**Background**
Food and drink packers still stack pallets by hand at the end of many lines. They need a palletizing robot arm with a layer gripper that lifts a whole layer of cartons, shrink packs or open crates and lays it on a pallet. It also fetches the empty pallets.

**Goals**
- Carry 300 kg at the tool face, gripper included, with a layer of 78 kg.
- Take layers of 800 x 1200 mm, 150 to 300 mm high.
- Lay the lowest layer on a floor pallet 2.8 m from the turning axis, in any direction.
- At 2.2 m out, lay the last layer on a stack 1.7 m high.
- Make a half turn, fully loaded and stretched out, within 4 s.
- Accept stacks up to 15 mm higher than expected.
- Keep hold of the layer if air or power fails.

**Constraints**
- 60 machines a year, at a works cost under €80,000 each.
- Arm and controls stand on a floor patch 1.25 m square. The whole machine weighs at most 2,600 kg.
- Supplies: 400 V three-phase, 9.5 kW connected load, and air at 6 bar.
- Pallets to EN 13698-1. Tool face to ISO 9409-1 with a 125 mm circle, so that other tools fit.
- Stop functions to category 3 of ISO 13849-1.
- Two shifts a day, indoors, in cardboard dust.
- We are a builder of handling machines with our own sheet-metal work, welding, machining, painting and assembly. Outside firms supply forgings, iron and light-metal castings, mouldings, extrusions, gears, springs, electronics and drive components.

---

### What the layer asks of the arm
The stretched arm carries 300 kg about 3 m from its turning axis. At 85 degrees a second (1.48 rad/s) and 3.14 m, a layer is flung outward at 6.9 m/s², so 78 kg pulls with 540 N. The tipping moment at the foot is about 21 kN m from estimated link masses. With the arm at rest across a corner of the foot, that pulls the worst of the eight anchors with about 9.5 kN, less its share of the machine's weight.

### An arm that keeps its load level
A gantry reaching 2.8 m to both sides needs columns more than 5.6 m apart, far outside the floor patch. A jointed arm on a pedestal fits.

The load only has to stay level, so the wrist needs no drive for tilt. A driven tilt axis would hold 300 kg x 9.81 x 0.255 m = 750 N m. Its motor and reducer would weigh about 25 kg, a third of the layer. Two parallelogram links do the job instead: a rear link keeps the elbow bracket level, and a top link keeps the wrist level. Four driven axes remain.

The arms are 1,220 and 1,300 mm long. The undersides of the tines hang 1,176 mm below the wrist pivot, so the shoulder must stand high. At 1,660 mm it lets the gripper lay a layer at 1.90 m, 2.2 m out. The pedestal this calls for leaves room between its legs for the control cabinet.

### Torque, axis by axis
Link masses here are estimates. The gearing is taken to pass 84% of the motor torque.

- **J1, turning.** The inertia at full reach is about 5,700 kg m². The peak of 8,500 N m gives 1.5 rad/s², so a half turn takes 180/85 + 1.0 = 3.1 s.
- **J2, lower arm.** Held level, it asks about 10,600 N m, twice what the 5,390 N m reducer gives for long. Three nested springs pull on a crank of 215 mm with about 28 kN at a lever of 209 mm, which takes off 5,900 N m. The worst pose, about 30 degrees up, leaves an estimated 5,100 to 5,400 N m, close to the reducer's rating.
- **J3, upper arm.** (380 kg x 1.3 m + 180 kg x 0.3 m) x 9.81 = 5,380 N m. The motor gives 30 x 220 x 0.84 = 5,540 N m and the reducer 5,390 N m. The top link, about 8 kg, adds some 50 N m, which takes J3 just past its reducer's lasting rating with the upper arm level. So the upper arm, wrist and top link are aluminium. The elbow bracket does not load J3 and can be iron.
- **J4, gripper turn.** Gripper and layer have about 150 kg m². The peak of 2,000 N m gives 13 rad/s².

The cost aim settles the drives: J1, J2 and J3 share one 5.5 kW motor, and J2 and J3 share one reducer size and one motor plate. The motors are bought as frameless sets and built into our own housings, with brakes and absolute encoders.

The elbow turns on two taper roller bearings of 180 x 250 mm, back to back on a steel stub. The wrist pivot uses the same arrangement in a smaller size, and each link pivot has a pair set face to face.

### Stops that are cheap to break
J2 and J3 end on aluminium buffers 26 mm across, 200 mm from the axis. The J2 motor's peak presses with 13,400 / 0.2 = 67 kN, or 126 MPa. The buffer yields at about 77 kN, and the part of J2's load that the springs leave can add an estimated 20 to 25 kN at the ends, so it must be thicker or the torque limited near the ends. In a crash it is upset and renewed.

J1 must reach every direction, so a fixed post would cost it part of the circle. Its post tilts, and stands firm only 2 degrees past the half turn either way.

### Lifting a layer that may be open on top
Suction fails on open crates. Clamping alone, at a friction of 0.3, needs 78 x 9.81 / 0.6 = 1,275 N a side, and the middle packs would hang on their neighbours. So two forks of eleven flat tines slide in under the layer from its two long sides.

Each tine is 60 x 10 mm aluminium. With 3.5 kg on it, 387 mm from its support, it sees 13 MPa and its tip sinks 3.3 mm. Stiffness sets the section, not strength.

One gearmotor drives both forks through a pinion and two racks, so they always close evenly about the middle. At 40 N m on a 40 mm radius the racks share 1,000 N. Short hooks below the tines enter the open ends of an empty pallet.

Two side plates square the layer with 630 N each and strip it off the tines. Two swinging bars close the other sides with an estimated 645 N, against the 540 N of the swing. As J1 speeds up, 78 x 1.5 x 3.14 = 367 N acts across this. A bar or side plate that faces the sum of both sees 653 N, at most 23 N more than it holds, for which a friction of 0.03 on the tines is enough. A check valve in each closing port holds the air if the supply fails, and the fork motor's brake holds the forks.

The frame hangs on four sprung posts and can rise 20 mm when it is set down on a high stack.

### Sixty sets a year
Sixty sets pay for sand-casting patterns, but not for dies. The pedestal, turret, lower arm, bracket and rear link are ductile iron. The mass limit allows that, and none of them loads J3, the tightest axis. Castings have 1.2 degrees of draft and generally 3 mm of stock on milled faces.

The gripper frame is sawn aluminium tube and laser-cut plate, welded. Its chords weigh about 7 kg; in steel they would weigh 21 kg, and the difference would come off the layer. Rail seats are milled after welding, so the weld's distortion does not reach the rails.

The deck that carries the fork motor is 8 mm thick, and the bulkheads that it is welded to are 12 mm. At 6 and 10 mm its welds would see a range of 17 MPa against 21, and a crack there can drop the layer, so they may see at most 21 / 1.4 = 15 MPa. The forces stay the same, so with fillets a third larger the welds see at most 17 x 10 / 12 = 14 MPa by estimate, still to be tested. The thicker plates add about 2.0 kg. The four pockets in the adapter plate make up for it: they are 28 mm deep, and at 22 mm the plate would weigh 2.1 kg more. Its ribs keep their full 35 mm, so the thinner floor costs it only about 2% of its stiffness by estimate.

Reducers, bearings, rails, cylinders, valves and controls are bought.

### Cables through the middle
Lines rise through a tube of 88 mm bore in J1, leave by the turret's side cover and climb the rear link. A free bight crosses the elbow. The harness then follows the upper arm, and the gripper's air, power, bus and valve supply pass down through J4.

### Putting it together and keeping it running
The motors are built on the bench. The head goes on the pedestal, then the turret with its reducer, the lower arm, the upper arm, the bracket, the rear link, the wrist and the top link. The balancer is closed in a press against about 7 kN and pinned with the arm upright. The gripper comes last, hung on its posts. Gear rooms have grease nipples and vents. Gauge-pin holes set J2, J3 and J4 after a motor change.

### Check against the brief
- 300 kg at the tool face: to be tested; by estimate J3 works about 1% above its reducer's lasting rating at the worst pose. That rating is for the mean of a cycle, and J3 returns without the layer at 5,430 - 78 x 9.81 x 1.3 = 4,435 N m, so even with the upper arm always level the mean holding load stays under 5,000 N m. What speeding up and braking add to it, and to J2's load, is still to be checked.
- Layer of 78 kg: to be tested; it leaves 222 kg for the gripper, which is just what the gripper is estimated to weigh.
- Layer 800 x 1200 mm: met at nominal size; the plates close to 796 mm and the bars to about 1,198 mm. Smaller layers stay loose, so the strokes must grow to cover the packs' tolerance. Height 150 to 300 mm: met; the swinging bars press 118 mm above the tines, and 343 mm is clear.
- Reach at the lowest layer: met, 3.14 m for 2.8 m, all round.
- Last layer on 1.7 m at 2.2 m out: met, 1.90 m.
- Half turn in 4 s: 3.1 s by estimate, to be tested.
- High stacks: met, 20 mm for 15 mm.
- Holding on failure, and category 3: provided for by check valves, brakes and two-channel stops; to be tested.
- Floor patch: met, 1,095 x 961 mm with the foot's draft. Mass: met, about 2,160 kg of 2,600 kg by estimate.
- 400 V and 6 bar: met. 9.5 kW: to be tested over a full cycle, since the four motors' ratings add up to 18.3 kW.
- Pallets: not shown; the claws reach 275 + 22 = 297 mm from the middle, and the pallet's opening ends at 300 mm. The outer claws must be narrowed to leave room for tolerances. Tool face: met for the 125 mm circle with its M10 threads and dowels; the 63 mm centring recess is still to be checked against the standard and the other tools.
- Two shifts in dust: to be tested. The elbow, wrist and link pivots have lip seals and the cabinet has filters and a gasket, but the racks run open.
- Cost: not costed; it must be, against the €80,000, before release. Shared drives, sand castings and sawn tube serve it.

Weak spots, all still open:
- The balancer springs are not good for endless cycles in the last 10 degrees of J2, which are for occasional poses. The controller must bar these from the running cycle, or the springs be changed.
- J4 has no hard stop, so its cables rely on the controller. It needs one, or a limit switch in the stop chain.
- The turret's neck under J2 misses the fatigue margin that it needs. It sees an estimated 87 MPa amplitude against about 105, still to be tested, and a crack there drops the arm, so before release it must be thickened until it sees at most 105 / 1.5 = 70 MPa. The stresses in the whole casting have to be worked out first, to show whether the wall, its ribs or the front corner must grow, and by how much. The ribs can't grow inward, since the stop ring's nose passes 5 mm from them. The model still lacks the thicker neck.

design.py (build123d, millimetres) builds the pieces and their assembly, and ends with product, the parts list, where each made piece names the folder of its shop programs. Its other words: bodies: what moves as one, the first standing still; joins: how the copies of a body hold; joints: a tree, each at 0 in the pose drawn; stops: copies that meet at the end of a range; loops: pins that close a linkage; couples: gears, screws, belts and cables; followers: pushed along until they touch; springs: their two ends; cables: drawn only; order: each copy with the way it comes from, and how far; show: about six seconds of the product at work; stands: false if it is held, hung or bolted down; mounted: what a wall, door or bench holds; pushed: stays until it is moved on; yearly: how many are made in a year; spec: the ratings, loads, sizes and flows of such a product; drives: what moves each axis; tools: tool points with their payload; tolerances: datums, sizes and fits that matter, by piece. Part 1 of 7:

FILE: design.py
"""Four-axis palletizing robot on its pedestal, with a layer gripper."""
import math
from contextlib import contextmanager
from functools import cache

from build123d import *


# ---------------------------------------------------------------- skeleton
# Links are drawn from the side: X along the link, Y up, Z toward the side that carries the motors.
J2_OUT, J2_HEIGHT = 390, 1660
LOWER_ARM, UPPER_ARM = 1220, 1300
J4_OUT, FLANGE_DROP = 255, 295
LOWER_LEAN, UPPER_RISE = 1, 9  # degrees forward of upright, and above level
REAR_EAR, FRONT_EAR = (-530, 270), (515, 298)  # short sides of the two parallelograms
TRUNNION_BACK, BALANCER_CRANK = 475, 215
DRAFT, STOCK, HUB_STOCK = 1.2, 3, 5.5  # sand castings; a face that the parting crosses has more stock there
TOOLING_HOLE = 7.5  # holds a large piece on the machine's table

# ISO metric threads, ISO 273 clearance holes, ISO 4762 heads and keys
PITCH = {3: 0.5, 4: 0.7, 5: 0.8, 6: 1, 8: 1.25, 10: 1.5, 12: 1.75, 16: 2, 20: 2.5, 30: 2}
CLEAR = {3: 3.4, 4: 4.5, 5: 5.5, 6: 6.6, 8: 9, 10: 11, 12: 13.5, 16: 17.5, 20: 22}
HEAD = {3: 5.5, 4: 7, 5: 8.5, 6: 10, 8: 13, 10: 16, 12: 18, 16: 24, 20: 30}
KEY = {3: 2.5, 4: 3, 5: 4, 6: 5, 8: 6, 10: 8, 12: 10, 16: 14, 20: 17}
SPRING_PIN_WALL = {16: 3, 20: 4}  # ISO 8752
SLIP = 0.04  # comes off a spigot that is pushed into its seat
ROTOR_PRESS, BUSH_PRESS, RING_PRESS, BALL_PRESS = 0.07, 0.05, 0.03, 0.012  # interference of a rotor, a bush, a roller bearing's ring and a ball bearing's (k5)
BOND = 0.06  # play of a seat that is bonded
RUNNING = 0.05  # play in a plain bush; the bush is sold wider by its interference, and closes by that as it is pressed in

# ---------------------------------------------------------------- pedestal
FOOT = (1094, 960, 20)
FOOT_OPENINGS, FOOT_PAD = [(960, 410, 60, (0, 0)), (520, 165, 60, (0, 352)), (520, 165, 60, (0, -352))], 4
ANCHOR_HOLE, ANCHORS = 24, [(sx * 515, sy * y) for sx in (1, -1) for sy in (1, -1) for y in (310, 430)]
PEDESTAL_TOP, PEDESTAL_OPENING = 1110, (640, 640, 200)
PEDESTAL_HEIGHT = PEDESTAL_TOP - FOOT_PAD
LEG_ROWS = [(0, 478, 95), (860, 460, 95), (PEDESTAL_HEIGHT + STOCK, 418, 100)]  # height, half width, corner cut
ARCH = [(285, FOOT[2], 20), (272, 740, 400), (145, 1068, 50)]  # half width, height, radius
LEG_ROOM_ROWS = [(-40, 295, 469, 90), (700, 283, 453, 90), (860, 236, 450, 90), (1040, 168, 419, 94), (1068, 168, 414, 94), (1086, 262, 395, 75), (1150, 264, 393, 75)]  # height, from, to, corner cut
PEDESTAL_TOOLING = [(sx * 355, sy * 60) for sx in (1, -1) for sy in (1, -1)]
HEAD_SIDE, HEAD_THICK, HEAD_RING, HEAD_RING_TOP = 870, 60, 530, 125
HEAD_BOLTS = [p for a in (365, -365) for b in (125, -125) for p in ((a, b), (b, a))]
HEAD_SEAT, HEAD_WELL, HEAD_CHAMBER = 80, 484, (296, 18)  # above the head's underside
HEAD_POCKET, HEAD_POCKET_DEPTH = [(188, 84, 12), (412, 176, 20), (412, 412, 20), (176, 412, 20), (84, 188, 12), (152, 152, 60)], 46
HEAD_SIDE_POCKETS = [(260, 72, 384), (200, 54, 384), (200, 54, 345), (200, 54, 384)]  # where each begins, its half width there, and where it ends
HEAD_SUMP, SWITCH_AT = (196, 88, 24), (0, 410)
# The stop post of J1 tilts in a slot of the head, so that the dog meets it firmly only 2 degrees past the half turn, either way.
# It stands the motor's peak torque, 22 kN. In a crash at speed it bends before the dog gives, takes the arm's energy with the brake, and is renewed.
STOP_POST, STOP_POST_AT, STOP_POST_HEIGHT = 40, -392, 148
STOP_POST_PIVOT, STOP_POST_TAIL, STOP_POST_PIN, STOP_SLOT, STOP_POST_TILT = 24, 16, (20, 80), (79.2, 40.4), 25.7
STOP_POST_BORE, STOP_POST_POCKET, FRICTION_WASHER = 20.5, (28, 6), (19.5, 27, 6)  # the washer grips the pin, and keeps the post where the dog leaves it
TURRET_FLOOR = 1285


# ---------------------------------------------------------------- drives
class BIG:
    """The 5.5 kW servo motor of J1, J2 and J3. Heights run from its mounting face."""
    name, flange, flange_thick, pilot, bolt, bolt_circle = "Large", 174, 20, 114, 12, 200
    flats, housing, brake_housing, cap, dome = 174, 160, 222, 262, 282
    stator, gap, stack_from, stack, end_turns = 156, 114, 41, 100, 12  # twelve teeth, each with its own coil
    poles, rotor_holes = 10, (16, 74)  # a hole under each magnet lightens the rotor: its diameter, and their circle
    front, rear, seal = (35, 72, 17), (25, 52, 15), (35, 52, 7)
    hub, end, end_length, key, end_screw = 45, 25, 54, (8, 7, 4), 10
    tie, tie_circle, cavity = 5, 166, 140
    brake, brake_length, brake_bore, brake_screw, brake_circle = 120, 44, 24, 6, 106
    sockets = [(0, 0), (0, -40)]  # flat and offset of the power socket and the encoder socket
    boss = (88, -54, 24)  # the milled face that carries both, and its two edges


class SMALL:
    """The 1.8 kW servo motor of J4."""
    name, flange, flange_thick, pilot, bolt, bolt_circle = "Small", 130, 14, 110, 8, 145
    flats, housing, brake_housing, cap, dome = 126, 118, 168, 196, 208
    stator, gap, stack_from, stack, end_turns = 104, 66, 38, 60, 11
    poles, rotor_holes = 8, None
    front, rear, seal = (25, 52, 15), (20, 47, 14), (25, 40, 7)
    hub, end, end_length, key, end_screw = 32, 19, 40, (6, 6, 3.5), 8
    tie, tie_circle, cavity = 4, 119, 102
    brake, brake_length, brake_bore, brake_screw, brake_circle = 84, 32, 19, 4, 73
    sockets = [(0, 0), (-90, 0)]
    boss = None


PILOT_HEIGHT, SHAFT_SHOULDER, FRONT_BEARING_AT, SPIGOT, BRAKE_FLOOR = 5, 8, 8, 5, 16
ENCODER, ENCODER_HEIGHT, ENCODER_CIRCLE, ENCODER_SHAFT, ENCODER_HUB = 44, 24, 54, 10, (12, 15)  # the hub's web lies on the shaft's end, under a central screw
CAP_WALL, CAP_SCREW, CAP_SEAT = 3, 4, 4
SOCKET_THREAD, SOCKET_PITCH = 16, 1.5
CONNECTORS = {"Large power plug": (40.5, 64, 14), "Motor connector": (27, 52, 12), "Encoder connector": (21, 52, 7)}  # each plug's diameter and reach, and its cable: none mates with another
# MIL-DTL-5015 box receptacle MS3102, shell size 22: flange, screw pitch, the coupling thread 1 3/8-18 with its pitch and height, and the barrel behind in its hole
POWER_FLANGE, POWER_SCREWS, POWER_THREAD, POWER_BARREL, POWER_HOLE = (41.3, 3.2), 31.75, (34.9, 1.41, 22), (32, 12), 33
EARTH_ANGLE, MOTOR_LUG = 35, (8, 1.6, 14, 4.2)  # a motor's earth screw, beside the brake; its lug's palm, thickness, reach and barrel
MOTOR_RING = (2, 2.7, 1.6)  # O-ring round a motor's pilot: cord, and its recess's width and depth
BEARING_SPRING, LEAD_HOLE = 1.5, 10  # fitted height of the rear bearing's disc spring; way for the winding's leads


class J1:
    """Hollow cycloidal reducer with its spur stage. Heights run from the case's seat toward the motor."""
    name, ratio, module, pinion, wheel, face = "J1", 37.34, 2.5, 24, 108, 30
    flange, flange_thick, circle, bolts, bolt = 540, 30, 505, 24, 12
    body, carrier, carrier_circle, carrier_bolt = 470, 420, 360, 16
    sleeve, sleeve_bore, sleeve_circle, sleeve_bolt, wheel_bore = 170, 108, 146, 8, 122
    tube, tube_bore, tube_length, seal, pinion_room = 100, 88, 225, (100, 120, 12), 72
    carrier_angles = [20 * k for k in range(2, 17)]


class J4:
    name, ratio, module, pinion, wheel, face = "J4", 32.54, 2, 24, 84, 22
    flange, flange_thick, circle, bolts, bolt = 250, 84, 228, 8, 10
    body, carrier, carrier_circle, carrier_bolt = 204, 200, 182, 8
    sleeve, sleeve_bore, sleeve_circle, sleeve_bolt, wheel_bore = 92, 50, 76, 5, 60
    tube, tube_bore, tube_length, seal, pinion_room = 45, 39, 170, (45, 60, 8), 58
    carrier_angles = [15 + 30 * k for k in range(12)]


J1_SPIGOT, J4_SPIGOT, TUBE_COLLAR, BACKLASH = 20, 8, 4, 0.15
# Cycloidal reducer of J2 and J3. Heights run from the case's seat toward the motor.
RV_FLANGE, RV_FLANGE_THICK, RV_CIRCLE, RV_BOLTS, RV_BODY = 390, 30, 355, 24, 320
RV_CARRIER, RV_OUTPUT, RV_CARRIER_CIRCLE, RV_CARRIER_BOLTS, RV_INPUT = 262, 80, 200, 12, 50
J2_RATIO, J3_RATIO = 257.8, 220
PLATE_THICK, PLATE_BOSS, PLATE_HEIGHT, PLATE_RECESS = 22, 280, 34, 12
GREASE_PORTS = [(0, -122), (0, 122)]  # inlet and vent
J4_GREASE_PORTS = [(-23, -50), (-23, 50)]  # inlet and vent
J4_CASE_PORTS = [(180, -45), (0, -72)]  # angle and height of the reducer's own grease nipple and drain plug
# J1's grease enters under the head, rises through the reducer's three crank ways, and leaves by a vent in the turret's floor, the highest point
J1_INLET, J1_WAY, J1_WAY_CIRCLE, J1_WAY_ANGLE = (0, -110), 30, 250, 60
HUB_RECESS = 10  # centres an arm on its reducer's carrier
# End stops of J2 and J3: the nose of a ring on the arm's hub runs between two buffered blocks. Spring pins carry the blow, and the screws only hold down
STOP_RING, STOP_RING_CIRCLE, STOP_NOSE_ANGLE = (330, 266, 17), 298, 48  # the angle lies between the nose and a block that it touches
STOP_NOSE, STOP_NOSE_THICK, STOP_NOSE_FROM = 235, 25, 166  # it is thicker outside the reducer's case
STOP_RING_PIN, STOP_RING_PIN_ANGLES, STOP_BLOCK_PIN, STOP_PIN_DEPTH = (16, 40), (0, 45, 135, 180, 225, 315), (20, 50), 25
STOP_BLOCK, STOP_BLOCK_AT, STOP_BLOCK_FACE = (45, 120, 35), 200, 35  # the face stands ahead of the block's radius
STOP_BLOCK_SCREWS, STOP_BLOCK_PIN_AT, STOP_BLOCK_SINK = (-63, -3), -33, 15
# A buffer is a slug of soft aluminium. It stands the motor's peak torque, 67 kN; a crash upsets it from 77 kN on, by 2.1 kJ in 20 mm, and it is renewed
STOP_BUFFER, STOP_BUFFER_LEVEL, STOP_STUD = (26, 50), 19, (10, 15)
J2_RANGE, J3_RANGE, OVERRUN = (-10, 134), (-126, 10), 2  # each arm's angle above the forward level, and how far beyond it the stops stand
# A gauge pin through the turret or the bracket into the nose masters J2 upright and J3 level; one through the adapter into the wrist guard masters J4
GAUGE_HOLE, J2_GAUGE, J3_GAUGE = 8, (-202, 15), (-208, -15)


# ---------------------------------------------------------------- pivots
class REAR:
    """Pivot of the rear link. Heights run from the lug's face."""
    name, eye, width, cap, cap_thick, cap_screw, cap_circle = "Rear", 130, 80, 120, 8, 6, 107
    bearing, seal, shoulder, thread, nut = (50, 90, 21.75, 20, 17), (60, 80, 8), 19, 45, (65, 10)
    head, head_thick, head_circle, head_screws = 116, 18, 92, 6


class TOP:
    """Pivot of the top link."""
    name, eye, width, cap, cap_thick, cap_screw, cap_circle = "Top", 96, 50, 86, 6, 4, 75
    bearing, seal, shoulder, thread, nut = (30, 62, 17.25, 16, 14), (40, 55, 7), 13.5, 25, (38, 7)
    head, head_thick, head_circle, head_screws = 86, 10, 66, 4


LINK_GAP, REAR_SPIGOT, TOP_LUG, FINE_PITCH = 5, 30, 43, 1.5

# ---------------------------------------------------------------- turret
# Outlines run anticlockwise through corners (x, y, radius) and round eyes (centre x, centre y, radius, EYE).
EYE = True
SIDE_FACE, WALL_INSIDE, FLOOR_TOP, WALL_POCKET = 270, 205, 48, 252
T_J2 = (J2_OUT, J2_HEIGHT - TURRET_FLOOR)
T_TRUNNION = (-TRUNNION_BACK, T_J2[1])
T_LUG = (T_J2[0] + REAR_EAR[0], T_J2[1] + REAR_EAR[1])
TURRET_HUB, TURRET_RECESS, J2_SEAT, TURRET_HUB_INSIDE = 235, 416, 210, 170
TURRET_BACK = [(*T_TRUNNION, 60, EYE), (-322, 165, 60), (-314, 23, 16), (386, 23, 16)]
TURRET_NEAR = TURRET_BACK + [(392, 82, 50), (*T_J2, TURRET_HUB, EYE), (222, 572, 80), (*T_LUG, 68, EYE), (-203, 528, 60)]
TURRET_FAR = TURRET_BACK + [(386, 135, 30), (190, 290, 60), (-260, 480, 80)]
TURRET_WINDOW = [(-38, 452, 14), (145, 452, 12), (145, 478, 12), (-88, 600, 14)]
TURRET_SILL = (352, 120)  # the beam across the front: where its top begins, and its height
TURRET_RIBS = [(215, 260, FLOOR_TOP), (385, 560, TURRET_SILL[1])]  # inside the near wall, they carry the hub's thickness down to the floor and the sill: from, to and foot
TURRET_RIB_TOP, TURRET_RIB_FILLET = 250, 30
TURRET_GAP = [(-640, 125, 0), (-288, 125, 10), (-280, FLOOR_TOP, 14), (345, FLOOR_TOP, 14), (*TURRET_SILL, 10), (720, TURRET_SILL[1], 0), (720, 790, 0), (-640, 790, 0)]
TURRET_POCKETS = [[(-285, 64, 25), (350, 64, 25), (350, 125, 20), (215, 190, 60), (140, 330, 80), (135, 420, 20), (-370, 435, 25), (-385, 300, 25), (-285, 175, 60)],
                  [(-285, 64, 25), (350, 64, 25), (350, 125, 20), (180, 262, 40), (-262, 445, 50), (-370, 425, 25), (-385, 300, 25), (-285, 175, 60)]]
TURRET_BASE, TURRET_BASE_HEIGHT = 580, 38
TURRET_RELIEF, TRUNNION_BOSS = (-245, -280, 5), 170  # each side falls back behind the base, from and to, and by how much, but for a boss round the trunnion
COVER = [(-85, 66, 10), (182, 66, 10), (182, 256, 10), (-202, 256, 10), (-202, 170, 10), (-85, 170, 6)]
COVER_SCREWS = [(-68, 84), (165, 84), (165, 239), (-185, 239), (-185, 187), (0, 239), (16, 84)]
COVER_WINDOW, COVER_THICK = [(-55, 100, 15), (148, 100, 15), (148, 222, 15), (-55, 222, 15)], 4
MAIN_OUTLET, BRANCH_OUTLET, J2_OUTLET = (105, 140), (-25, 192), (118, 197)
DOG, DOG_PAD = (300, 462, 40, 50), (320, 130)  # from, to, width and depth; middle and side
DOG_SLOT, DOG_SCREWS = (40.2, 15, 286, 12), (318, 356)  # the slot's walls take the blow: width, depth, inner end and corner radius
TURRET_CLAMP, TRUNNION_SCREWS = (-142, 470), 88
TRUNNION_SPOT, TRUNNION_FACE = 122, SIDE_FACE - STOCK  # the milled faces under the trunnions' flanges set the balancer's end float

# ---------------------------------------------------------------- arms and links
# Rows: station, from and to across, from and to along the pull, corner radius.
LOWER_ROWS = [(x, -130, far, -half, half, r) for x, far, half, r in
              [(0, 186, 112, 30), (130, 188, 110, 30), (250, 190, 100, 34), (430, 190, 96, 46), (650, 190, 98, 46), (780, 225, 120, 40), (880, 292, 144, 30), (950, 302, 147, 28), (1030, 302, 145, 28)]]
LOWER_WALL, LOWER_HUB, LOWER_HUB_FAR, LOWER_OPENING = 10, 330, 200, 190
LOWER_HUB_ROOM = (150, 110)  # inside the reducer's screws: diameter and height
LOWER_OVALS, OVAL = (380, 570, 750), (110, 56)
LOWER_PADS = [((857, 20), 44, 250, 166), ((270, 0), 40, 170, 114)]  # on the arm's back: middle, length, width and height
EAR_INSIDE, EAR_OUTSIDE, LOWER_TOP = 212, 318, 1022
LOWER_END_WALL = 26  # the core follows the gable that closes the arm beside the ear
LOWER_EAR = [(880, -112, 40), (LOWER_ARM, 0, 205), (880, 112, 40)]
LOWER_EAR_ROOM, LOWER_EAR_RING = [(930, -126, 15), (1130, -158, 12), (1042, 0, 150), (1130, 158, 12), (930, 126, 15)], (300, 360)  # the room runs on round the bearings' seat
CRANK_LUG, CRANK_GAP, CRANK_WIDTH, CRANK_PIN, CRANK_SPOT = 42, 54, 116, 30, 46
LOWER_TOOLING = [(270, 40), (270, -40), (LOWER_ARM, 187), (LOWER_ARM, -187)]
# The elbow turns on two taper roller bearings, back to back on a steel stub. Depths run from the lower arm's middle toward the far side
ELBOW_BEARING, ELBOW_SHOULDERS, ELBOW_SEAL, ELBOW_SEAL_AT = (180, 250, 45, 45, 34), (278, 290), (210, 240, 15), 215
ELBOW_FLANGE, ELBOW_FLANGE_THICK, ELBOW_SEAT, ELBOW_CIRCLE, ELBOW_SCREWS, ELBOW_SINK = 290, 28, 178, 262, 24, 13
ELBOW_BORE, ELBOW_THREAD, ELBOW_PITCH, ELBOW_NUT, ELBOW_FLOOR, CAGE_ROOM, ELBOW_SPACER_BORE = (140, 150), 170, 3, (200, 21), (200, 135), 242, 224
EAR_BOSS, EAR_FACE, EAR_COVER, EAR_COVER_CIRCLE, EAR_COVER_THICK, EAR_COVER_WALL = 330, 326, 295, 274, 10, 6
ROUND_COVER, ROUND_COVER_CIRCLE, ROUND_COVER_THICK = 250, 228, 5

UPPER_PARTING, UPPER_WALL, UPPER_HUB, UPPER_HUB_FAR = -120, 12, 350, 205
UPPER_ROWS = [(-150, -60, 70, -190, 90, 30), (-110, -115, 175, -192, 95, 34), (-50, -140, 250, -194, 100, 38), (30, -140, 296, -195, 100, 40), (150, -95, 312, -196, 95, 40),
              (300, 5, 298, -198, 72, 38), (450, 68, 274, -200, 42, 34), (800, 33, 217, -204, -8, 30), (1190, -28, 155, -206, -56, 30), (1300, -50, 116, -202, -60, 30)]
UPPER_OVALS = (560, 915)
WRIST_HUB, WRIST_HUB_FACE, WRIST_HUB_FAR = 250, -50, -214
UPPER_TOOLING = [(420, 135), (420, 205), (1100, 45), (1100, 115)]
UPPER_CLAMP = (245, 322, -60)

BRACKET_BACK, J3_SEAT, BRACKET_POCKET_FLOOR = 205, 240, 223
BRACKET = [(*REAR_EAR, 68, EYE), (-112, -232, 70), (104, -226, 70), (*FRONT_EAR, 70, EYE), (215, 226, 400), (-215, 226, 400)]
BRACKET_POCKETS = [[(190, 128, 12), (385, 245, 12), (378, 278, 12), (165, 200, 12)], [(222, -60, 12), (478, 205, 12), (455, 238, 12), (212, 85, 12)],
                   [(-223, -78, 14), (-216, 118, 14), (-330, 175, 14), (-478, 212, 12)]]
BRACKET_BOSS, BRACKET_PAD = (36, (-372, 163)), (40, 48, 6, (-310, 146))  # in the rear pocket
BRACKET_CLAMP, BRACKET_CLAMP_TURN, BRACKET_TOOLING = (-322, 216), 35, [(-150, 185), (110, 196), (-150, -150), (75, -205)]

REAR_LINK = [(0, 0, REAR.eye / 2, EYE), (370, 108, 500), (850, 108, 500), (LOWER_ARM, 0, REAR.eye / 2, EYE), (1150, 240, 35), (70, 240, 35)]
REAR_LINK_POCKET, REAR_LINK_WEB = [(100, 55, 20), (380, 126, 300), (840, 126, 300), (1120, 55, 20), (1130, 223, 20), (90, 223, 20)], 12
LINK_CLAMPS, REAR_LINK_TOOLING = [(415, 174), (945, 174)], [(92, 16), (LOWER_ARM - 92, 16)]
TOP_LINK = [(0, 0, TOP.eye / 2, EYE), (75, -26, 80), (UPPER_ARM - 75, -26, 80), (UPPER_ARM, 0, TOP.eye / 2, EYE), (UPPER_ARM - 75, 26, 80), (75, 26, 80)]
TOP_LINK_GROOVES, TOP_LINK_GROOVE = [(75, 160), (185, 1115), (1140, 1225)], (28, 14)
TOP_LINK_TOOLING = [(118, 0), (UPPER_ARM - 118, 0)]

WRIST_FACE, WRIST_PARTING, WRIST_BARREL, WRIST_BARREL_END = 145, 100, 206, -45
WRIST_SEAT, WRIST_PAD, WRIST_CHAMBER = -178, -110, (180, -128)
WRIST_FRAME = [(0, 0, 145, EYE), (85, -182, 60), (462, -182, 30), (476, 37, 300), (*FRONT_EAR, 50, EYE), (400, 268, 90), (215, 238, 80)]
WRIST_WINDOW = [(150, -112, 18), (352, -112, 18), (445, 205, 30), (385, 228, 30), (135, 135, 18)]
WRIST_TABLE = [(90, -158.8, 20), (445, -158.8, 20), (445, -127, 20), (90, -127, 20)]
WRIST_ROOM, WRIST_ROOM_FLOOR = [(92, -118, 15), (446, -118, 15), (440, 116, 90), (142, 116, 60), (92, -10, 40)], -148
WRIST_TABLE_FAR, WRIST_TABLE_CORNER = -138, 110
WRIST_BEARING, WRIST_SEAL, WRIST_SHOULDERS = (70, 125, 26.25, 24, 21), (90, 125, 12), (25, 100)
STUB_FLANGE, STUB_FLANGE_THICK, STUB_CIRCLE, STUB_SPIGOT, STUB_THREAD, STUB_NUT = 170, 20, 138, 25, 65, (85, 12)
WRIST_BLOCK, WRIST_BLOCK_SCREWS = (180, 20, 55), (-66, -22, 22, 66)
WRIST_BLOCK_AT = 9 - WRIST_FACE  # from the J4 axis
WRIST_CLAMP, WRIST_NIPPLE = (235, 203, 45), 62
WRIST_GROOVE, WRIST_GROOVE_DEPTH = [(138, 171, 11), (345, 236, 11)], 8
WRIST_HOLES = [(110, -146), (150, -146), (110, -168), (150, -168), (357, -146)]  # tapped for the user's fittings
# Tool flange: face 160, recess 63, ten M10 and two 10 mm dowels on the 125 circle of ISO 9409-1.
TOOL_FACE, TOOL_RECESS, TOOL_CIRCLE, TOOL_NOSE, TOOL_THICK = 160, (63, 8), 125, 15, 29
TOOL_DOWELS, TOOL_SPIGOT = (90, 270), 100
TOOL_SCREWS = [a for a in range(0, 360, 30) if a not in TOOL_DOWELS]

# ---------------------------------------------------------------- balancer, along its rod from the trunnions
DRUM, DRUM_RING, DRUM_BACK, DRUM_STEP, DRUM_FRONT, DRUM_CORNER = 366, 386, -265, 35, 90, 24
DRUM_WALL, DRUM_THROAT, DRUM_VENTS = 11, 298, 200
PISTON_RIM = (264, 26)  # inside diameter and height
CASE_TUBE, CASE_WALL, CASE_SINK, BALANCER_HEAD_AT, BALANCER_HEAD = 305, 3, 6, 440, (375, 20)
TIE_CIRCLE, TIE_ROD, TIE_THREADS = 345, 420, (28, 45)
PISTON, PISTON_AT, PISTON_THICK, PISTON_PILOT, ROD, ROD_END_BALL = 288, -205, 20, 8, 50, 51
# Nested, and wound left and right by turns: wire, diameter, active coils, free length. Each sees 560 MPa at the end of J2's travel
OUTER_SPRING, MIDDLE_SPRING, INNER_SPRING = (28, 285, 8, 720), (22, 220, 10.5, 710), (17, 168, 14, 700)
# The rod runs in two bushes, one at each end of a guide that reaches from the head into the inner spring
ROD_BUSH, ROD_GUIDE, ROD_GUIDE_SPIGOT, ROD_GUIDE_FLANGE, ROD_GUIDE_CIRCLE = (60, 50), (76, 200), 72, (128, 12), 98
TRUNNION_FLANGE, TRUNNION_SEAT, TRUNNION_JOURNAL, TRUNNION_BUSH, TRUNNION_SHOULDER = (115, 10), 56, 45, (55, 36), 190

# ---------------------------------------------------------------- controller, between the pedestal's legs
CABINET, CABINET_SHEET, CABINET_PLATE, CABINET_LIP = (480, 500, 700), 2, 5, 25
CABINET_BOLTS = [(sx * 190, sy * 222) for sx in (1, -1) for sy in (1, -1)]
DOOR_SCREWS = [(x, z) for x in (-222, 222) for z in (30, 350, 670)]
DOOR_GASKET = (3, 2)  # free and squeezed
SIDE_DEVICES, DEVICE_THREAD = {"Emergency stop": (-190, 600), "Main switch": (-100, 600), "Pendant socket": (-190, 500)}, 22
FAN, FAN_AT, FAN_PITCH, EXIT_AT, FILTER = 120, (-60, 130), 105, (-100, 580), (150, 24)
ROOF_GLANDS, GLAND_THREAD = [(-60, -90), (-120, -90), (110, -200), (-150, 10), (-180, -90), (-30, -10), (-90, 10), (40, -10)], 32
# On the back plate: centre, width, height, depth
CONTROLS = {"Servo amplifier": ((-82, 500), 250, 300, 200), "Processor unit": ((143, 545), 130, 210, 170), "Power supply": ((-158, 245), 100, 130, 110),
            "Stop contactor": ((-70, 260), 55, 90, 95), "Safety controller": ((152, 90), 110, 100, 115), "Battery box": ((-148, 90), 120, 80, 45), "Transformer": ((0, 95), 160, 130, 150),
            "Gripper breaker": ((150, 195), 55, 80, 75)}
RESISTOR, RESISTOR_FOOT = ((130, 350), 200, 560, 120), 12.5  # outside the back plate
SECOND_CONTACTOR, EARTH_STUDS, DOOR_EARTH = 65, [(-200, 330), (-200, 155)], (-170, 450)
BOARD, BOARD_AT, BOARD_SPACER = (130, 100, 1.6), (140, 300), 10
BOARD_PLUGS = {"supply": (-45, -41), "brakes": (-30, 41), "stop": (18, -41), "feedback": (42, -41), "commands": (25, 41)}
BOARD_HOLES = [(x, y) for x in (-59, 0, 59) for y in (44, -44)]

# ---------------------------------------------------------------- gripper: from the J4 axis, heights from the wrist pivot
ADAPTER_THICK, ADAPTER_TIP, POST_AT, POST, POST_SPRING = 35, 375, (355, 190), 32, (5, 44, 6, 92)
ADAPTER_EAR, ADAPTER_POCKET, ADAPTER_POCKET_DEPTH = 200, [(100, 8, 12), (238, 8, 20), (335, 140, 12), (310, 192, 12), (100, 154, 12)], 28  # a pocket in each quarter of its top
POST_SEAT, POST_BUSH, POST_SLEEVE, FLOAT = 25, (25, 32, 40, 45, 5), (45, 48), 20  # the bush: bore, outside, length, flange and its thickness
TRUSS, TRUSS_Y, CHORD_LOW, CHORD_HIGH, FRAME_END, KNEE = (40, 40, 2), 270, -745, -475, 1195, 135
UPRIGHT_AT, GUSSET_AT, GUSSET, INNER_CROSS_AT = 857, 410, (150, 6), 530
GUSSET_Y = 286  # in line with the chords' outer walls, which take its load in their plane
TOP_BEAM, END_PLATE, BULKHEAD_AT, BULKHEAD_THICK, FRAME_PLATE = (60, 40, 3), (580, 168), 375, 12, 6
# Each bulkhead rises to its top beam, so that the frame's side loads pass no chord
BULKHEAD_TOP, BULKHEAD_SHOULDER, BULKHEAD_TONGUE, BULKHEAD_WINDOW = 160, -630, 88, [(25, -645, 20), (195, -635, 20), (135, -490, 20), (25, -490, 20)]
BULKHEAD_LAND = 10  # for the weld beside each flange of the deck
RAIL_SEAT, RAIL_Y, RAIL_BEAM, RAIL_FROM, RAIL_LENGTH, RAIL_PITCH, RAIL_HOLES = -690, 218, (30, 20), 285, 900, 60, 15  # size 25 profile rail
RAIL_WIDTH, RAIL_SHOULDER = 23, 2.5  # the seat and its shoulder are milled after welding
BLOCK_HEIGHT, BLOCK_LENGTH, BLOCK_HOLES, CARRIAGE_THICK = 40, 104, (50, 35), 8
# The carriages nest, so that a fork closes fully beside an open side plate: straight edge, edge of the middle, edge of the ears, and where these begin
FORK_CARRIAGE, SIDE_CARRIAGE = (1182, 1112, 1096, 192), (452, 597, 545, 189)
SIDE_CARRIAGE_NOTCH = (550, 95)  # takes the bulkhead's tongue as the plate closes: floor and half width
CARRIAGE_TOP = RAIL_SEAT - BLOCK_HEIGHT
FORK_BLOCK, FORK_X, FORK_STROKE, HANGER_Y = 1130, 1147, 510, 165
FORK_HANGER, FORK_BAR, FORK_BAR_LENGTH, FORK_BAR_TOP = (60, 40, 3), (60, 60, 3), 1160, -1058
TINES, TINE_PITCH, TINE, TINE_TIP, TINE_SPACER, TINE_SCREWS = 11, 110, (60, 10), 560, (50, 40, 48), 12
NUT_BAR = (1130, 40, 8)  # lies in the fork bar
HOOK_POSTS, HOOK_POST, HOOK_LENGTH, CLAW = (-275, -165, 165, 275), (50, 40, 2), 160, (120, 44, 8)  # the end of an EN 13698-1 pallet is open from 72.5 to 300
RACK_MODULE, RACK_PINION, RACK, RACK_FROM, RACK_TO, RACK_FOOT, RACK_SCREWS = 2, 40, 20, -30, 1180, 6, (1125, 1165)
RACK_TEETH = 160
SIDE_BLOCK, SIDE_PLATE_AT, SIDE_TUBE, SIDE_BAR_TOP = 505, 563, (40, 30, 4), -1070
SIDE_PLATE, SIDE_PLATE_TOP, SIDE_CYLINDER_Z, SIDE_LUG_AT = (1130, 325, 5), -830, -785, 565
SIDE_STROKE = 160  # both plates close to their end stops, 796 apart, and so centre and clamp the 800 side of an EN 13698-1 layer
SIDE_BAR_SCREWS, SIDE_HANGER_SCREW = (-500, -280, 280, 500), -870
SENSOR_AT, SENSOR = (55, -1134), (18, 45)  # it looks in 32 above the tines, and lies between two of their spacers
SENSOR_WAY, SENSOR_CONDUIT, SENSOR_CLIP_AT, SENSOR_CLIP = (66, -762), 16, -905, (12, 16, 2)  # its lead passes the bulkhead below the carriages; the clip's width, reach and wall
FORK_SWITCH, FORK_SWITCH_GAP, BUFFER_STUD = (12, 55), 2, 45
SWING_PIVOT, SWING_X, SWING_TUBE, SWING_ROUND, SWING_BAR = (590, -715), 177, (40, 50, 2), 30, 820
SWING_BUSH = (16, 22)
SWING_RISE, SWING_TURN, SWING_UPPER, SWING_LOWER, SWING_TAIL = 22, 95, 110, 330, 28
SWING_BAR_SET = 14  # the bar lies in saddles at the legs' ends, and stands proud of them toward the layer
OUTRIGGER_X, OUTRIGGER_THICK, LEVER_X, LEVER, LEVER_LEAN, SWING_STROKE = 310, 10, 262, 118, 17, 60
# Bore 63 gives 645 N at the bar, more than the 540 N that a layer pulls in a swing at full speed and reach
SWING_BORE, SWING_ROD, SWING_BODY, SWING_PORTS, SWING_EYE = 63, 20, (70, 28, 190), (44, 174), (16, 36, 24.6)  # body: diameter, from and to; eye: bore, outside and width
LEVER_THICK, CYLINDER_LUG, CYLINDER_PIN = 15, (30, 20), (16, 25, 12, 18)
AIR_PORT, SIDE_PORT_AT, HOLDING_VALVE = (13.16, 1.337, 8), 16.5, (20, 36)  # G1/4: thread, pitch and length
DECK, DECK_PLATE, DECK_BEND = (2 * BULKHEAD_AT, 240, 40), 8, 12  # a channel, whose flanges hang down between the bulkheads: length, width and depth; its thickness and inner radius
DECK_UNDER = RAIL_SEAT + FRAME_PLATE - DECK_PLATE  # the underside of its web; the top lies low enough for the fork motor to slide in under the high chord
GEARMOTOR_SCREWS, TANK_AT, TANK_SCREWS, GUIDE_SCREWS = 45, -150, 80, [(-15, -76), (25, -76)]
TRAY, TRAYS = (300, 260, 6), (727, -880)

# ---------------------------------------------------------------- harness
HARNESS, BRANCH, TRUNK, HOSE, VALVE_CABLE = 48, 28, 23, 10, 6  # conduit and cable diameters; the branch's bore is 23
MOTOR_CABLE, WRIST_CABLE, SIGNAL_CABLE = [cable for *_, cable in CONNECTORS.values()]
CLAMP_SCREWS, CLAMP_LEVELS, CLAMP_HEIGHT, TURRET_CLAMP_RISE, BRANCH_CLAMP_SCREWS = 34, (18, 59), 87, 90, 24
FOOT_SCREWS, CLAMP_FOOT, CLAMP_WAIST = 40, 10, 60
OUTLETS, OUTLET_TURNS = [(MAIN_OUTLET, 50), (BRANCH_OUTLET, 32), (J2_OUTLET, 32)], (180, 115, 0)
ELBOWS = ("Harness elbow", "Branch elbow", "Motor cable elbow")
PANEL_THREAD, PANEL_PITCH, PANEL_NUTS = 12, 1.5, {22: (27, 5), 32: (41, 7), 50: (60, 7)}  # EN 60423 threads, and their lock nuts


# ================================================================ modelling helpers
UP, DOWN = (Align.CENTER, Align.CENTER, Align.MIN), (Align.CENTER, Align.CENTER, Align.MAX)
SLOPE = math.tan(math.radians(DRAFT))
FLIP = Rot(180, 0, 0)


def polar(radius, angle):
    return radius * math.cos(math.radians(angle)), radius * math.sin(math.radians(angle))


def ring_of(circle, count, start=0):
    """Points on a bolt circle."""
    return [polar(circle / 2, start + 360 * k / count) for k in range(count)]


def square_of(x, y):
    return [(sx * x, sy * y) for sx in (1, -1) for sy in (1, -1)]


def on(z, points=((0, 0),), about=(0, 0), under=False):
    """Places on the face at that height, looking up, or down if under."""
    return [Pos(about[0] + x, about[1] + y, z) * (FLIP if under else Pos()) for x, y in points]


def frame(at, z, x):
    return Location(Plane(origin=at, x_dir=x, z_dir=z))


def spans(circles):
    """The straight runs of a belt laid round circles."""
    runs = []
    for (xa, ya, ra), (xb, yb, rb) in zip(circles, circles[1:] + circles[:1]):
        turn = math.atan2(yb - ya, xb - xa) - math.acos((ra - rb) / math.hypot(xb - xa, yb - ya))
        out = Vector(math.cos(turn), math.sin(turn))
        runs.append((Vector(xa, ya) + out * ra, Vector(xb, yb) + out * rb))
    return runs


def belt(circles, grow=0):
    """The face inside that belt."""
    if len(circles) == 1:
        x, y, r = circles[0]
        return Face(Wire.make_circle(r + grow, Plane((x, y, 0))))
    runs, edges = spans([(x, y, r + grow) for x, y, r in circles]), []
    for (before, last), (start, end) in zip(runs[-1:] + runs, runs):
        if (start - last).length > 1e-6:
            edges.append(Edge.make_tangent_arc(last, last - before, start))
        edges.append(Edge.make_line(start, end))
    return Face(Wire(edges))


def rounded(corners):
    """The circles of an outline given by corners (x, y, r) and eyes (x, y, r, EYE)."""
    runs, circles = spans([(c[0], c[1], c[2] if len(c) > 3 else 0) for c in corners]), []
    for k, (x, y, r, *eye) in enumerate(corners):
        a, b = (runs[k - 1][0] - runs[k - 1][1]).normalized(), (runs[k][1] - runs[k][0]).normalized()
        centre = Vector(x, y) + (a + b) * (0 if eye else r / a.cross(b).length)
        circles.append((centre.X, centre.Y, r if eye or b.cross(a).Z > 0 else -r))
    return circles


def oblong(width, height, r, at=(0, 0)):
    return [(at[0] + sx * (width / 2 - r), at[1] + sy * (height / 2 - r), r) for sx, sy in ((-1, -1), (1, -1), (1, 1), (-1, 1))]


def oval(length, width, at=(0, 0)):
    return [(at[0] + way * (length - width) / 2, at[1], width / 2) for way in (-1, 1)]


def disc(d, at=(0, 0)):
    return [(*at, d / 2)]


def octagon(flats, r=8):
    return rounded([(*polar(flats / 2 / math.cos(math.pi / 8), 22.5 + 45 * k), r) for k in range(8)])


def slab(circles, root, tip, edge=0):
    """A drafted boss or pocket: the outline holds at the height tip, where its edge is rounded, and widens toward root."""
    height = abs(tip - root)
    if len(circles) == 1:
        x, y, r = circles[0]
        solid = Solid.make_cone(r + height * SLOPE, r, height, Plane((x, y, 0)))
    else:
        solid = Solid.extrude_taper(belt(circles, height * SLOPE), (0, 0, height), DRAFT)
    if edge:
        solid = solid.fillet(edge, solid.faces().sort_by(Axis.Z)[-1].edges())
    return (solid if tip > root else solid.mirror(Plane.XY)).translate((0, 0, root))


def prism(circles, low, high):
    return Solid.extrude(belt(circles).translate((0, 0, low)), (0, 0, high - low))


def lozenge(low, high, slope=SLOPE, reach=400):
    """From low to high along Z where Y is 0, and less by the draft to both sides: trims what is moulded with its pull along Y."""
    drop = reach * slope
    corners = [(0, low), (reach, low + drop), (reach, high - drop), (0, high), (-reach, high - drop), (-reach, low + drop)]
    return Solid.extrude(Face(Wire.make_polygon([(-2000, y, z) for y, z in corners])), (4000, 0, 0))


def limb(rows, parting, wall=0, at=Plane.XY):
    """A smooth cast limb along X, drafted from its parting; with wall, the room inside it."""
    steps = [b[0] - a[0] for a, b in zip(rows, rows[1:])]
    rates = [[(v - u) / h for u, v in zip(a, b)] for a, b, h in zip(rows, rows[1:], steps)]
    slopes = [rates[0], *([2 * p * q / (p + q) if p * q > 0 else 0 for p, q in zip(a, b)] for a, b in zip(rates, rates[1:])), rates[-1]]
    wires, count, lean = [], 30, 1.6 * SLOPE
    for i in range(count):
        s, k = i * sum(steps) / (count - 1), 0
        while k < len(steps) - 1 and s > steps[k]:
            s, k = s - steps[k], k + 1
        t, h = s / steps[k], steps[k]
        x, y0, y1, z0, z1, r = [(1 + 2 * t) * (1 - t) ** 2 * a + t * (1 - t) ** 2 * h * p + t * t * (3 - 2 * t) * b + t * t * (t - 1) * h * q
                                for a, b, p, q in zip(rows[k], rows[k + 1], slopes[k], slopes[k + 1])]
        y0, y1, z0, z1, r = y0 + wall, y1 - wall, z0 + wall, z1 - wall, r - wall / 2
        above, below = lean * (z1 - parting), lean * (parting - z0)
        section = belt(rounded([(y1, parting, 0), (y1 - above, z1, r), (y0 + above, z1, r), (y0, parting, 0), (y0 + below, z0, r), (y1 - below, z0, r)]))
        wires.append(at * (Plane.YZ.offset(x) * section.outer_wire()))
    return Solid.make_loft(wires)


def turned(*corners):
    """A solid of revolution about Z through corners (diameter, height) or (diameter, height, chamfer)."""
    points, outline = [Vector(c[0] / 2, 0, c[1]) for c in corners], []
    for k, corner in enumerate(corners):
        sides = (points[k - 1], points[(k + 1) % len(points)])
        outline += [points[k] + (p - points[k]).normalized() * corner[2] for p in sides] if len(corner) > 2 else [points[k]]
    return Solid.revolve(Face(Wire.make_polygon(outline)), 360, Axis.Z)


def cut(tool, places=None):
    """Takes the tool out of the part that is being built, at each place."""
    with Locations(*(places or [Pos()])):
        add(tool, mode=Mode.SUBTRACT)


def hole(d, depth, above=0):
    return turned((0, above), (d, above), (d, -depth), (0, -depth))


def seat(d, depth, above=0, lead=1):
    """A bored seat with a lead-in."""
    mouth = [(0, above), (d + 2 * lead, above)] if above else [(0, 0)]
    return turned(*mouth, (d + 2 * lead, 0), (d, -lead), (d, -depth), (0, -depth))


def tapped(d, depth, drilled=None, above=0):
    """A tapped hole, drilled three pitches deeper or as deep as stated."""
    core, end = round(d - PITCH[d] + 0.01, 1), drilled or depth + 3 * PITCH[d]
    return turned((0, above), (d, above), (d, -depth), (core, -depth), (core, -end), (0, -end - 0.3 * core))


def ring_recess(m):
    return m.pilot + 2 * MOTOR_RING[1]


def motor_seat(m, depth):
    """Takes a motor's pilot and its O-ring."""
    step = MOTOR_RING[2]
    return turned((0, 0), (ring_recess(m), 0), (ring_recess(m), -step), (m.pilot + 1, -step), (m.pilot, -step - 0.5), (m.pilot, -depth), (0, -depth))


def counterbored(d, depth, sink):
    return turned((0, 0), (HEAD[d] + 2, 0), (HEAD[d] + 2, -sink), (CLEAR[d], -sink), (CLEAR[d], -depth), (0, -depth))


def countersunk(d, depth):
    """For an ISO 10642 head."""
    rim = round(2.24 * d + 0.1, 1)
    return turned((0, 0), (rim, 0), (CLEAR[d], (CLEAR[d] - rim) / 2), (CLEAR[d], -depth), (0, -depth))


def keyway(bore, key, low, high):
    """The DIN 6885 keyway of a hub, toward +X."""
    return Solid.make_box(bore / 2 + key[1] - key[2] + 0.3, key[0], high - low, Plane((0, -key[0] / 2, low)))


def gear_face(module, teeth):
    """Involute teeth, 20 degrees, one of them on +X."""
    pitch, alpha = module * teeth / 2, math.radians(20)
    base, root, tip = pitch * math.cos(alpha), pitch - 1.25 * module, pitch + module
    involute = lambda r: math.tan(math.acos(base / r)) - math.acos(base / r) if r > base else 0
    half = lambda r: math.degrees((math.pi * module / 2 - BACKLASH) / (2 * pitch) + involute(pitch) - involute(r))
    start, edges = max(base, root), []
    for k in range(teeth):
        spot = lambda r, way, tooth=k: polar(r, 360 * tooth / teeth + way * half(r))
        flank = lambda way: [spot(r, way) for r in (start, (start + tip) / 2, tip)]
        edges += [Edge.make_three_point_arc(*flank(-1)), Edge.make_line(spot(tip, -1), spot(tip, 1)), Edge.make_three_point_arc(*flank(1)[::-1]),
                  Edge.make_line(spot(root, 1), spot(root, -1, k + 1))]
        if start > root:
            edges += [Edge.make_line(spot(root, way), spot(start, way)) for way in (1, -1)]
    return Face(Wire(edges))


def tube(section, length, start=0, end=0):
    """Box tube from X = 0, its width along Y; its ends are sawn at these angles from square, longer at +Z if positive."""
    width, height, wall = section
    lean = lambda angle: math.tan(math.radians(angle)) * height
    with BuildPart() as part:
        with BuildSketch(Plane.YZ.offset(-2 * height)):
            RectangleRounded(width, height, 2 * wall)
            RectangleRounded(width - 2 * wall, height - 2 * wall, wall, mode=Mode.SUBTRACT)
        extrude(amount=length + 4 * height)
        with BuildSketch(Plane.XZ):
            Polygon((lean(start), -height), (length - lean(end), -height), (length + lean(end), height), (-lean(start), height), align=None)
        extrude(amount=width, both=True, mode=Mode.INTERSECT)
    return part.part


# ================================================================ pedestal
def cut_square(half, corner, r):
    """A square with its corners cut off."""
    quarter = [(half, half - corner), (half - corner, half)]
    return rounded([(*tuple(Vector(x, y).rotate(Axis.Z, turn))[:2], r) for turn in (0, 90, 180, 270) for x, y in quarter])


@cache
def pedestal_shell():
    return Solid.make_loft([belt(cut_square(half, corner, 30)).translate((0, 0, z)).outer_wire() for z, half, corner in LEG_ROWS], ruled=True)


@cache
def leg_rooms():
    inner = lambda a: max(a + 30, 440 - a)
    section = lambda a, b, c: rounded([(inner(a), a, 10), (b, a, 10), (b, b - c, 18), (b - c, b, 18), (a, b, 10), (a, inner(a), 10)])
    room = Solid.make_loft([belt(section(*row)).translate((0, 0, z)).outer_wire() for z, *row in LEG_ROOM_ROWS], ruled=True)
    return [room.rotate(Axis.Z, turn) for turn in (0, 90, 180, 270)]


@cache
def pedestal_arches():
    arch = rounded(ARCH + [(-x, z, r) for x, z, r in ARCH[::-1]])
    return [plane * prism(arch, -620, 620) for plane in (Plane.XZ, Plane.YZ)]


FOOT_PADS, PAD_SIZE = square_of(430, 385), (226, 184)


@cache
def pedestal_outside():
    with BuildPart() as part:
        add(pedestal_shell())
        add(slab(oblong(FOOT[0], FOOT[1], 40), 0, FOOT[2], 5))
        for pad in FOOT_PADS:
            add(slab(oblong(*PAD_SIZE, 36, pad), 0, -FOOT_PAD - STOCK))
    return part.part


@cache
def pedestal_casting():
    with BuildPart() as part:
        add(pedestal_outside())
        for tool in [*pedestal_arches(), *leg_rooms(), prism(oblong(*PEDESTAL_OPENING), 900, 1200), *(prism(oblong(*opening), -20, FOOT[2]) for opening in FOOT_OPENINGS)]:
            cut(tool)
    return part.part


@cache
def make_pedestal():
    with BuildPart() as part:
        add(pedestal_casting())
        cut(hole(1600, 20), on(PEDESTAL_HEIGHT + 20) + on(-FOOT_PAD))
        cut(hole(ANCHOR_HOLE, FOOT[2] + FOOT_PAD), on(FOOT[2], ANCHORS))
        cut(tapped(20, 34, 70), on(PEDESTAL_HEIGHT, HEAD_BOLTS))
        cut(hole(8, FOOT[2]), on(FOOT[2], CABINET_BOLTS))
        cut(hole(TOOLING_HOLE, 100), on(PEDESTAL_HEIGHT, PEDESTAL_TOOLING))
    return part.part


J1_WAYS = ring_of(J1_WAY_CIRCLE, 3, J1_WAY_ANGLE)
J1_VENT = J1_WAYS[0]


def centre_distance(j):
    return j.module * (j.pinion + j.wheel) / 2


def head_pockets():
    """The outlines of the eight pockets between the ribs of the underside."""
    sides = [[(x, -y, 12), (end, -96, 20), (end, 96, 20), (x, y, 12)] for x, y, end in HEAD_SIDE_POCKETS]
    return [rounded([(*tuple(Vector(x, y).rotate(Axis.Z, 90 * k))[:2], r) for x, y, r in outline]) for k, side in enumerate(sides) for outline in (HEAD_POCKET, side)]

@cache
def pedestal_head_casting():
    reach, half, floor = HEAD_SUMP
    with BuildPart() as part:
        add(slab(oblong(HEAD_SIDE, HEAD_SIDE, 25), -STOCK, HEAD_THICK, 5))
        add(slab(disc(HEAD_RING), HEAD_THICK, HEAD_RING_TOP, 4))
        cut(slab(disc(HEAD_WELL), HEAD_RING_TOP, HEAD_SEAT + STOCK, 4))
        cut(slab(disc(HEAD_CHAMBER[0]), HEAD_SEAT + STOCK, HEAD_CHAMBER[1], 4))
        cut(slab(rounded([(110, -half, 10), (reach - 16, -half, 20), (reach + 6, 0, 150), (reach - 16, half, 20), (110, half, 10)]), HEAD_SEAT + STOCK, floor, 4))
        cut(slab(disc(J1.tube - 8), HEAD_CHAMBER[1], -STOCK))
        for outline in head_pockets():
            cut(slab(outline, -STOCK, HEAD_POCKET_DEPTH, 8))
    return part.part


HEAD_TOOLING = square_of(300, 300)


def stop_slot():
    return [(STOP_POST_AT, y, r) for y, _, r in oval(*STOP_SLOT)]


@cache
def make_pedestal_head():
    motor = (centre_distance(J1), 0)
    with BuildPart() as part:
        add(pedestal_head_casting())
        cut(hole(1400, 10), on(0))
        cut(hole(J1.body + 2, 10), on(HEAD_SEAT + 10))
        cut(seat(J1.carrier, 5), on(HEAD_SEAT))
        cut(seat(J1.tube, HEAD_CHAMBER[1] + 2), on(0, under=True))
        cut(motor_seat(BIG, PILOT_HEIGHT + 1), on(0, [motor], under=True))
        cut(hole(6, HEAD_CHAMBER[1] + 1), on(0, [J1_INLET], under=True))
        cut(hole(J1.pinion_room, HEAD_SEAT + 5), on(0, [motor], under=True))
        cut(tapped(BIG.bolt, 24), on(0, [p for p in ring_of(BIG.bolt_circle, 4, 45) if p[0] > 0], motor, under=True))
        cut(hole(BIG.bolt, HEAD_CHAMBER[1] + 1), on(0, [p for p in ring_of(BIG.bolt_circle, 4, 45) if p[0] < 0], motor, under=True))
        cut(hole(CLEAR[16], HEAD_SEAT), on(HEAD_SEAT, [polar(J1.carrier_circle / 2, a) for a in J1.carrier_angles]))
        cut(hole(CLEAR[20], HEAD_THICK), on(HEAD_THICK, HEAD_BOLTS))
        cut(tapped(16, 22), on(HEAD_THICK, [SWITCH_AT]))
        cut(prism(stop_slot(), 0, HEAD_THICK))
        cut(hole(STOP_POST_PIN[0], 110), [frame((-HEAD_SIDE / 2 - 5, 0, STOP_POST_PIVOT), (-1, 0, 0), (0, 1, 0))])
        cut(hole(TOOLING_HOLE, HEAD_THICK), on(HEAD_THICK, HEAD_TOOLING))
    return part.part


@cache
def make_stop_post():
    """It tilts about X."""
    with BuildPart() as part:
        add(turned((0, -STOP_POST_TAIL), (STOP_POST, -STOP_POST_TAIL), (STOP_POST, STOP_POST_HEIGHT), (0, STOP_POST_HEIGHT)))
        Cylinder(STOP_POST_BORE / 2, 2 * STOP_POST, rotation=(0, 90, 0), mode=Mode.SUBTRACT)
        cut(hole(*STOP_POST_POCKET), [Pos(STOP_POST / 2, 0, 0) * Rot(0, 90, 0)])
    return part.part


# ================================================================ end stops of J2 and J3
def stop_angles(ends):
    """Where the two blocks stand, for an arm that has this range; the nose points away from the arm."""
    return [end + 180 + way * (OVERRUN + STOP_NOSE_ANGLE) for end, way in zip(ends, (-1, 1))]


def stop_holes(ends, offsets):
    """Under both blocks, at these distances toward the nose."""
    return [tuple(Vector(STOP_BLOCK_AT, way * y).rotate(Axis.Z, angle))[:2] for angle, way in zip(stop_angles(ends), (1, -1)) for y in offsets]


def pin_hole(d, depth=STOP_PIN_DEPTH):
    return turned((0, 0), (d, 0), (d, -depth), (0, -depth - 0.3 * d))


STOP_RING_SCREWS, STOP_RING_PINS = ring_of(STOP_RING_CIRCLE, 8, 22.5), [polar(STOP_RING_CIRCLE / 2, angle) for angle in STOP_RING_PIN_ANGLES]


@cache
def make_stop_ring():
    """The arm runs along X, and the nose's flanks meet the buffers squarely."""
    outside, bore, thick = STOP_RING
    flank = [Vector(-reach, -STOP_BLOCK_FACE - STOP_BUFFER[1]).rotate(Axis.Z, -STOP_NOSE_ANGLE) for reach in (bore / 2, 2 * STOP_NOSE)]
    with BuildPart() as part:
        with BuildSketch() as outline:
            Polygon(*[(p.X, p.Y) for p in flank], *[(p.X, -p.Y) for p in flank[::-1]], align=None)
            Circle(STOP_NOSE, mode=Mode.INTERSECT)
            Circle(outside / 2)
            fillet([corner for corner in outline.vertices() if corner.X < 0 and abs(corner.Y) > 1], 6)
            Circle(bore / 2, mode=Mode.SUBTRACT)
        extrude(amount=STOP_NOSE_THICK)
        cut(hole(2 * STOP_NOSE_FROM, STOP_NOSE_THICK - thick), on(STOP_NOSE_THICK))
        cut(countersunk(10, thick), on(thick, STOP_RING_SCREWS))
        cut(hole(STOP_RING_PIN[0], thick), on(thick, STOP_RING_PINS))
        cut(hole(GAUGE_HOLE, STOP_NOSE_THICK), on(STOP_NOSE_THICK, [J2_GAUGE, J3_GAUGE]))
    return part.part


def buffer_place():
    return frame((0, STOP_BLOCK_FACE, STOP_BUFFER_LEVEL), (0, 1, 0), (1, 0, 0))


@cache
def make_stop_block():
    with BuildPart() as part:
        with Locations((0, STOP_BLOCK_FACE, 0)):
            Box(*STOP_BLOCK, align=(Align.CENTER, Align.MAX, Align.MIN))
        cut(counterbored(16, STOP_BLOCK[2], STOP_BLOCK_SINK), on(STOP_BLOCK[2], [(0, y) for y in STOP_BLOCK_SCREWS]))
        cut(hole(STOP_BLOCK_PIN[0], STOP_BLOCK[2]), on(STOP_BLOCK[2], [(0, STOP_BLOCK_PIN_AT)]))
        cut(tapped(STOP_STUD[0], STOP_STUD[1] + 2, STOP_STUD[1] + 5), [buffer_place()])
    return part.part


STUD_RELIEF = 3


@cache
def make_stop_buffer():
    """It bears on Z = 0."""
    (d, height), (thread, length) = STOP_BUFFER, STOP_STUD
    neck = thread - 2 * PITCH[thread]
    with BuildPart() as part:
        add(turned((0, -length), (thread, -length, PITCH[thread]), (thread, -STUD_RELIEF), (neck, -STUD_RELIEF), (neck, 0), (d, 0), (d, height, 1), (0, height)))
    return part.part


# ================================================================ turret
UPRIGHT = Rot(-90, 0, 0)  # from a link's side view to the J1 or J4 axis: Z becomes Y


def turret_relief(way):
    start, end, depth = TURRET_RELIEF
    ramp = [(start, 0), (end, -depth), (-600, -depth), (-600, depth), (start, depth)]
    relief = Solid.extrude(Face(Wire.make_polygon([(x, 0, way * (SIDE_FACE + z)) for x, z in ramp])), (0, 800, 0))
    boss = turned((0, -depth - 1), (TRUNNION_BOSS + 2 * depth + 2, -depth - 1), (TRUNNION_BOSS - 2, 1), (0, 1))
    return relief.cut(on(way * SIDE_FACE, [T_TRUNNION], under=way < 0)[0] * boss)


def turret_ribs():
    """The ribs under the J2 hub, each with a fillet at its foot."""
    top, face, r = TURRET_RIB_TOP, TURRET_HUB_INSIDE, TURRET_RIB_FILLET
    toe, wall = face - r - 1, WALL_POCKET + 1
    outline = lambda foot: rounded([(0, toe, 0), (foot, toe, 0), (foot, face, r), (top, face, 0), (top, wall, 0), (0, wall, 0)])
    return [Plane.YZ * prism(outline(foot), start, end) for start, end, foot in TURRET_RIBS]


@cache
def turret_casting():
    base = turned((0, -STOCK), (TURRET_BASE, -STOCK), (TURRET_BASE, TURRET_BASE_HEIGHT, 3), (TURRET_BASE - 60, TURRET_BASE_HEIGHT + 14), (0, TURRET_BASE_HEIGHT + 14))
    gap = prism(rounded(TURRET_GAP), -WALL_INSIDE, WALL_INSIDE)
    pockets = [prism(rounded(outline), *sorted((way * (WALL_INSIDE - 5), way * WALL_POCKET))) for way, outline in zip((1, -1), TURRET_POCKETS)]
    with BuildPart() as part:
        add(slab(rounded(TURRET_NEAR), 0, SIDE_FACE, 8))
        add(slab(rounded(TURRET_FAR), 0, -SIDE_FACE, 8))
        add((UPRIGHT * base).split(Plane.XY.offset(-SIDE_FACE)))  # flush with the far wall
        for way in (1, -1):
            cut(turret_relief(way))
        for tip in (DOG_PAD[1] / 2, -DOG_PAD[1] / 2):
            add(slab(oblong(DOG_PAD[1], 40, 10, (DOG_PAD[0], 20 - STOCK)), 0, tip))
        cut(gap.fuse(*pockets).cut(slab(disc(2 * TURRET_HUB - 14, T_J2), WALL_INSIDE + 40, TURRET_HUB_INSIDE, 6), *turret_ribs()))
        cut(slab(rounded(TURRET_WINDOW), SIDE_FACE, WALL_INSIDE - 1))
        cut(slab(disc(TURRET_RECESS - 2 * STOCK - 3, T_J2), SIDE_FACE, J2_SEAT + STOCK))
        cut(slab(disc(RV_BODY - 2 * STOCK - 2, T_J2), J2_SEAT + STOCK, TURRET_HUB_INSIDE - 1))
        for way in (1, -1):
            cut(slab(rounded(COVER_WINDOW), way * SIDE_FACE, way * (WALL_POCKET - 1)))
        cut(UPRIGHT * turned((0, -20), (J1.body - 8, -20), (J1.body - 8, J1_SPIGOT - STOCK), (J1.tube + 8, J1_SPIGOT - STOCK), (J1.tube + 8, FLOOR_TOP + 1), (0, FLOOR_TOP + 1)))
    return part.part


def dog_slot():
    width, _, start, corner = DOG_SLOT
    end = DOG_PAD[0] + DOG_PAD[1] / 2 + 2 * corner
    return oblong(end - start, width, corner, ((start + end) / 2, 0))
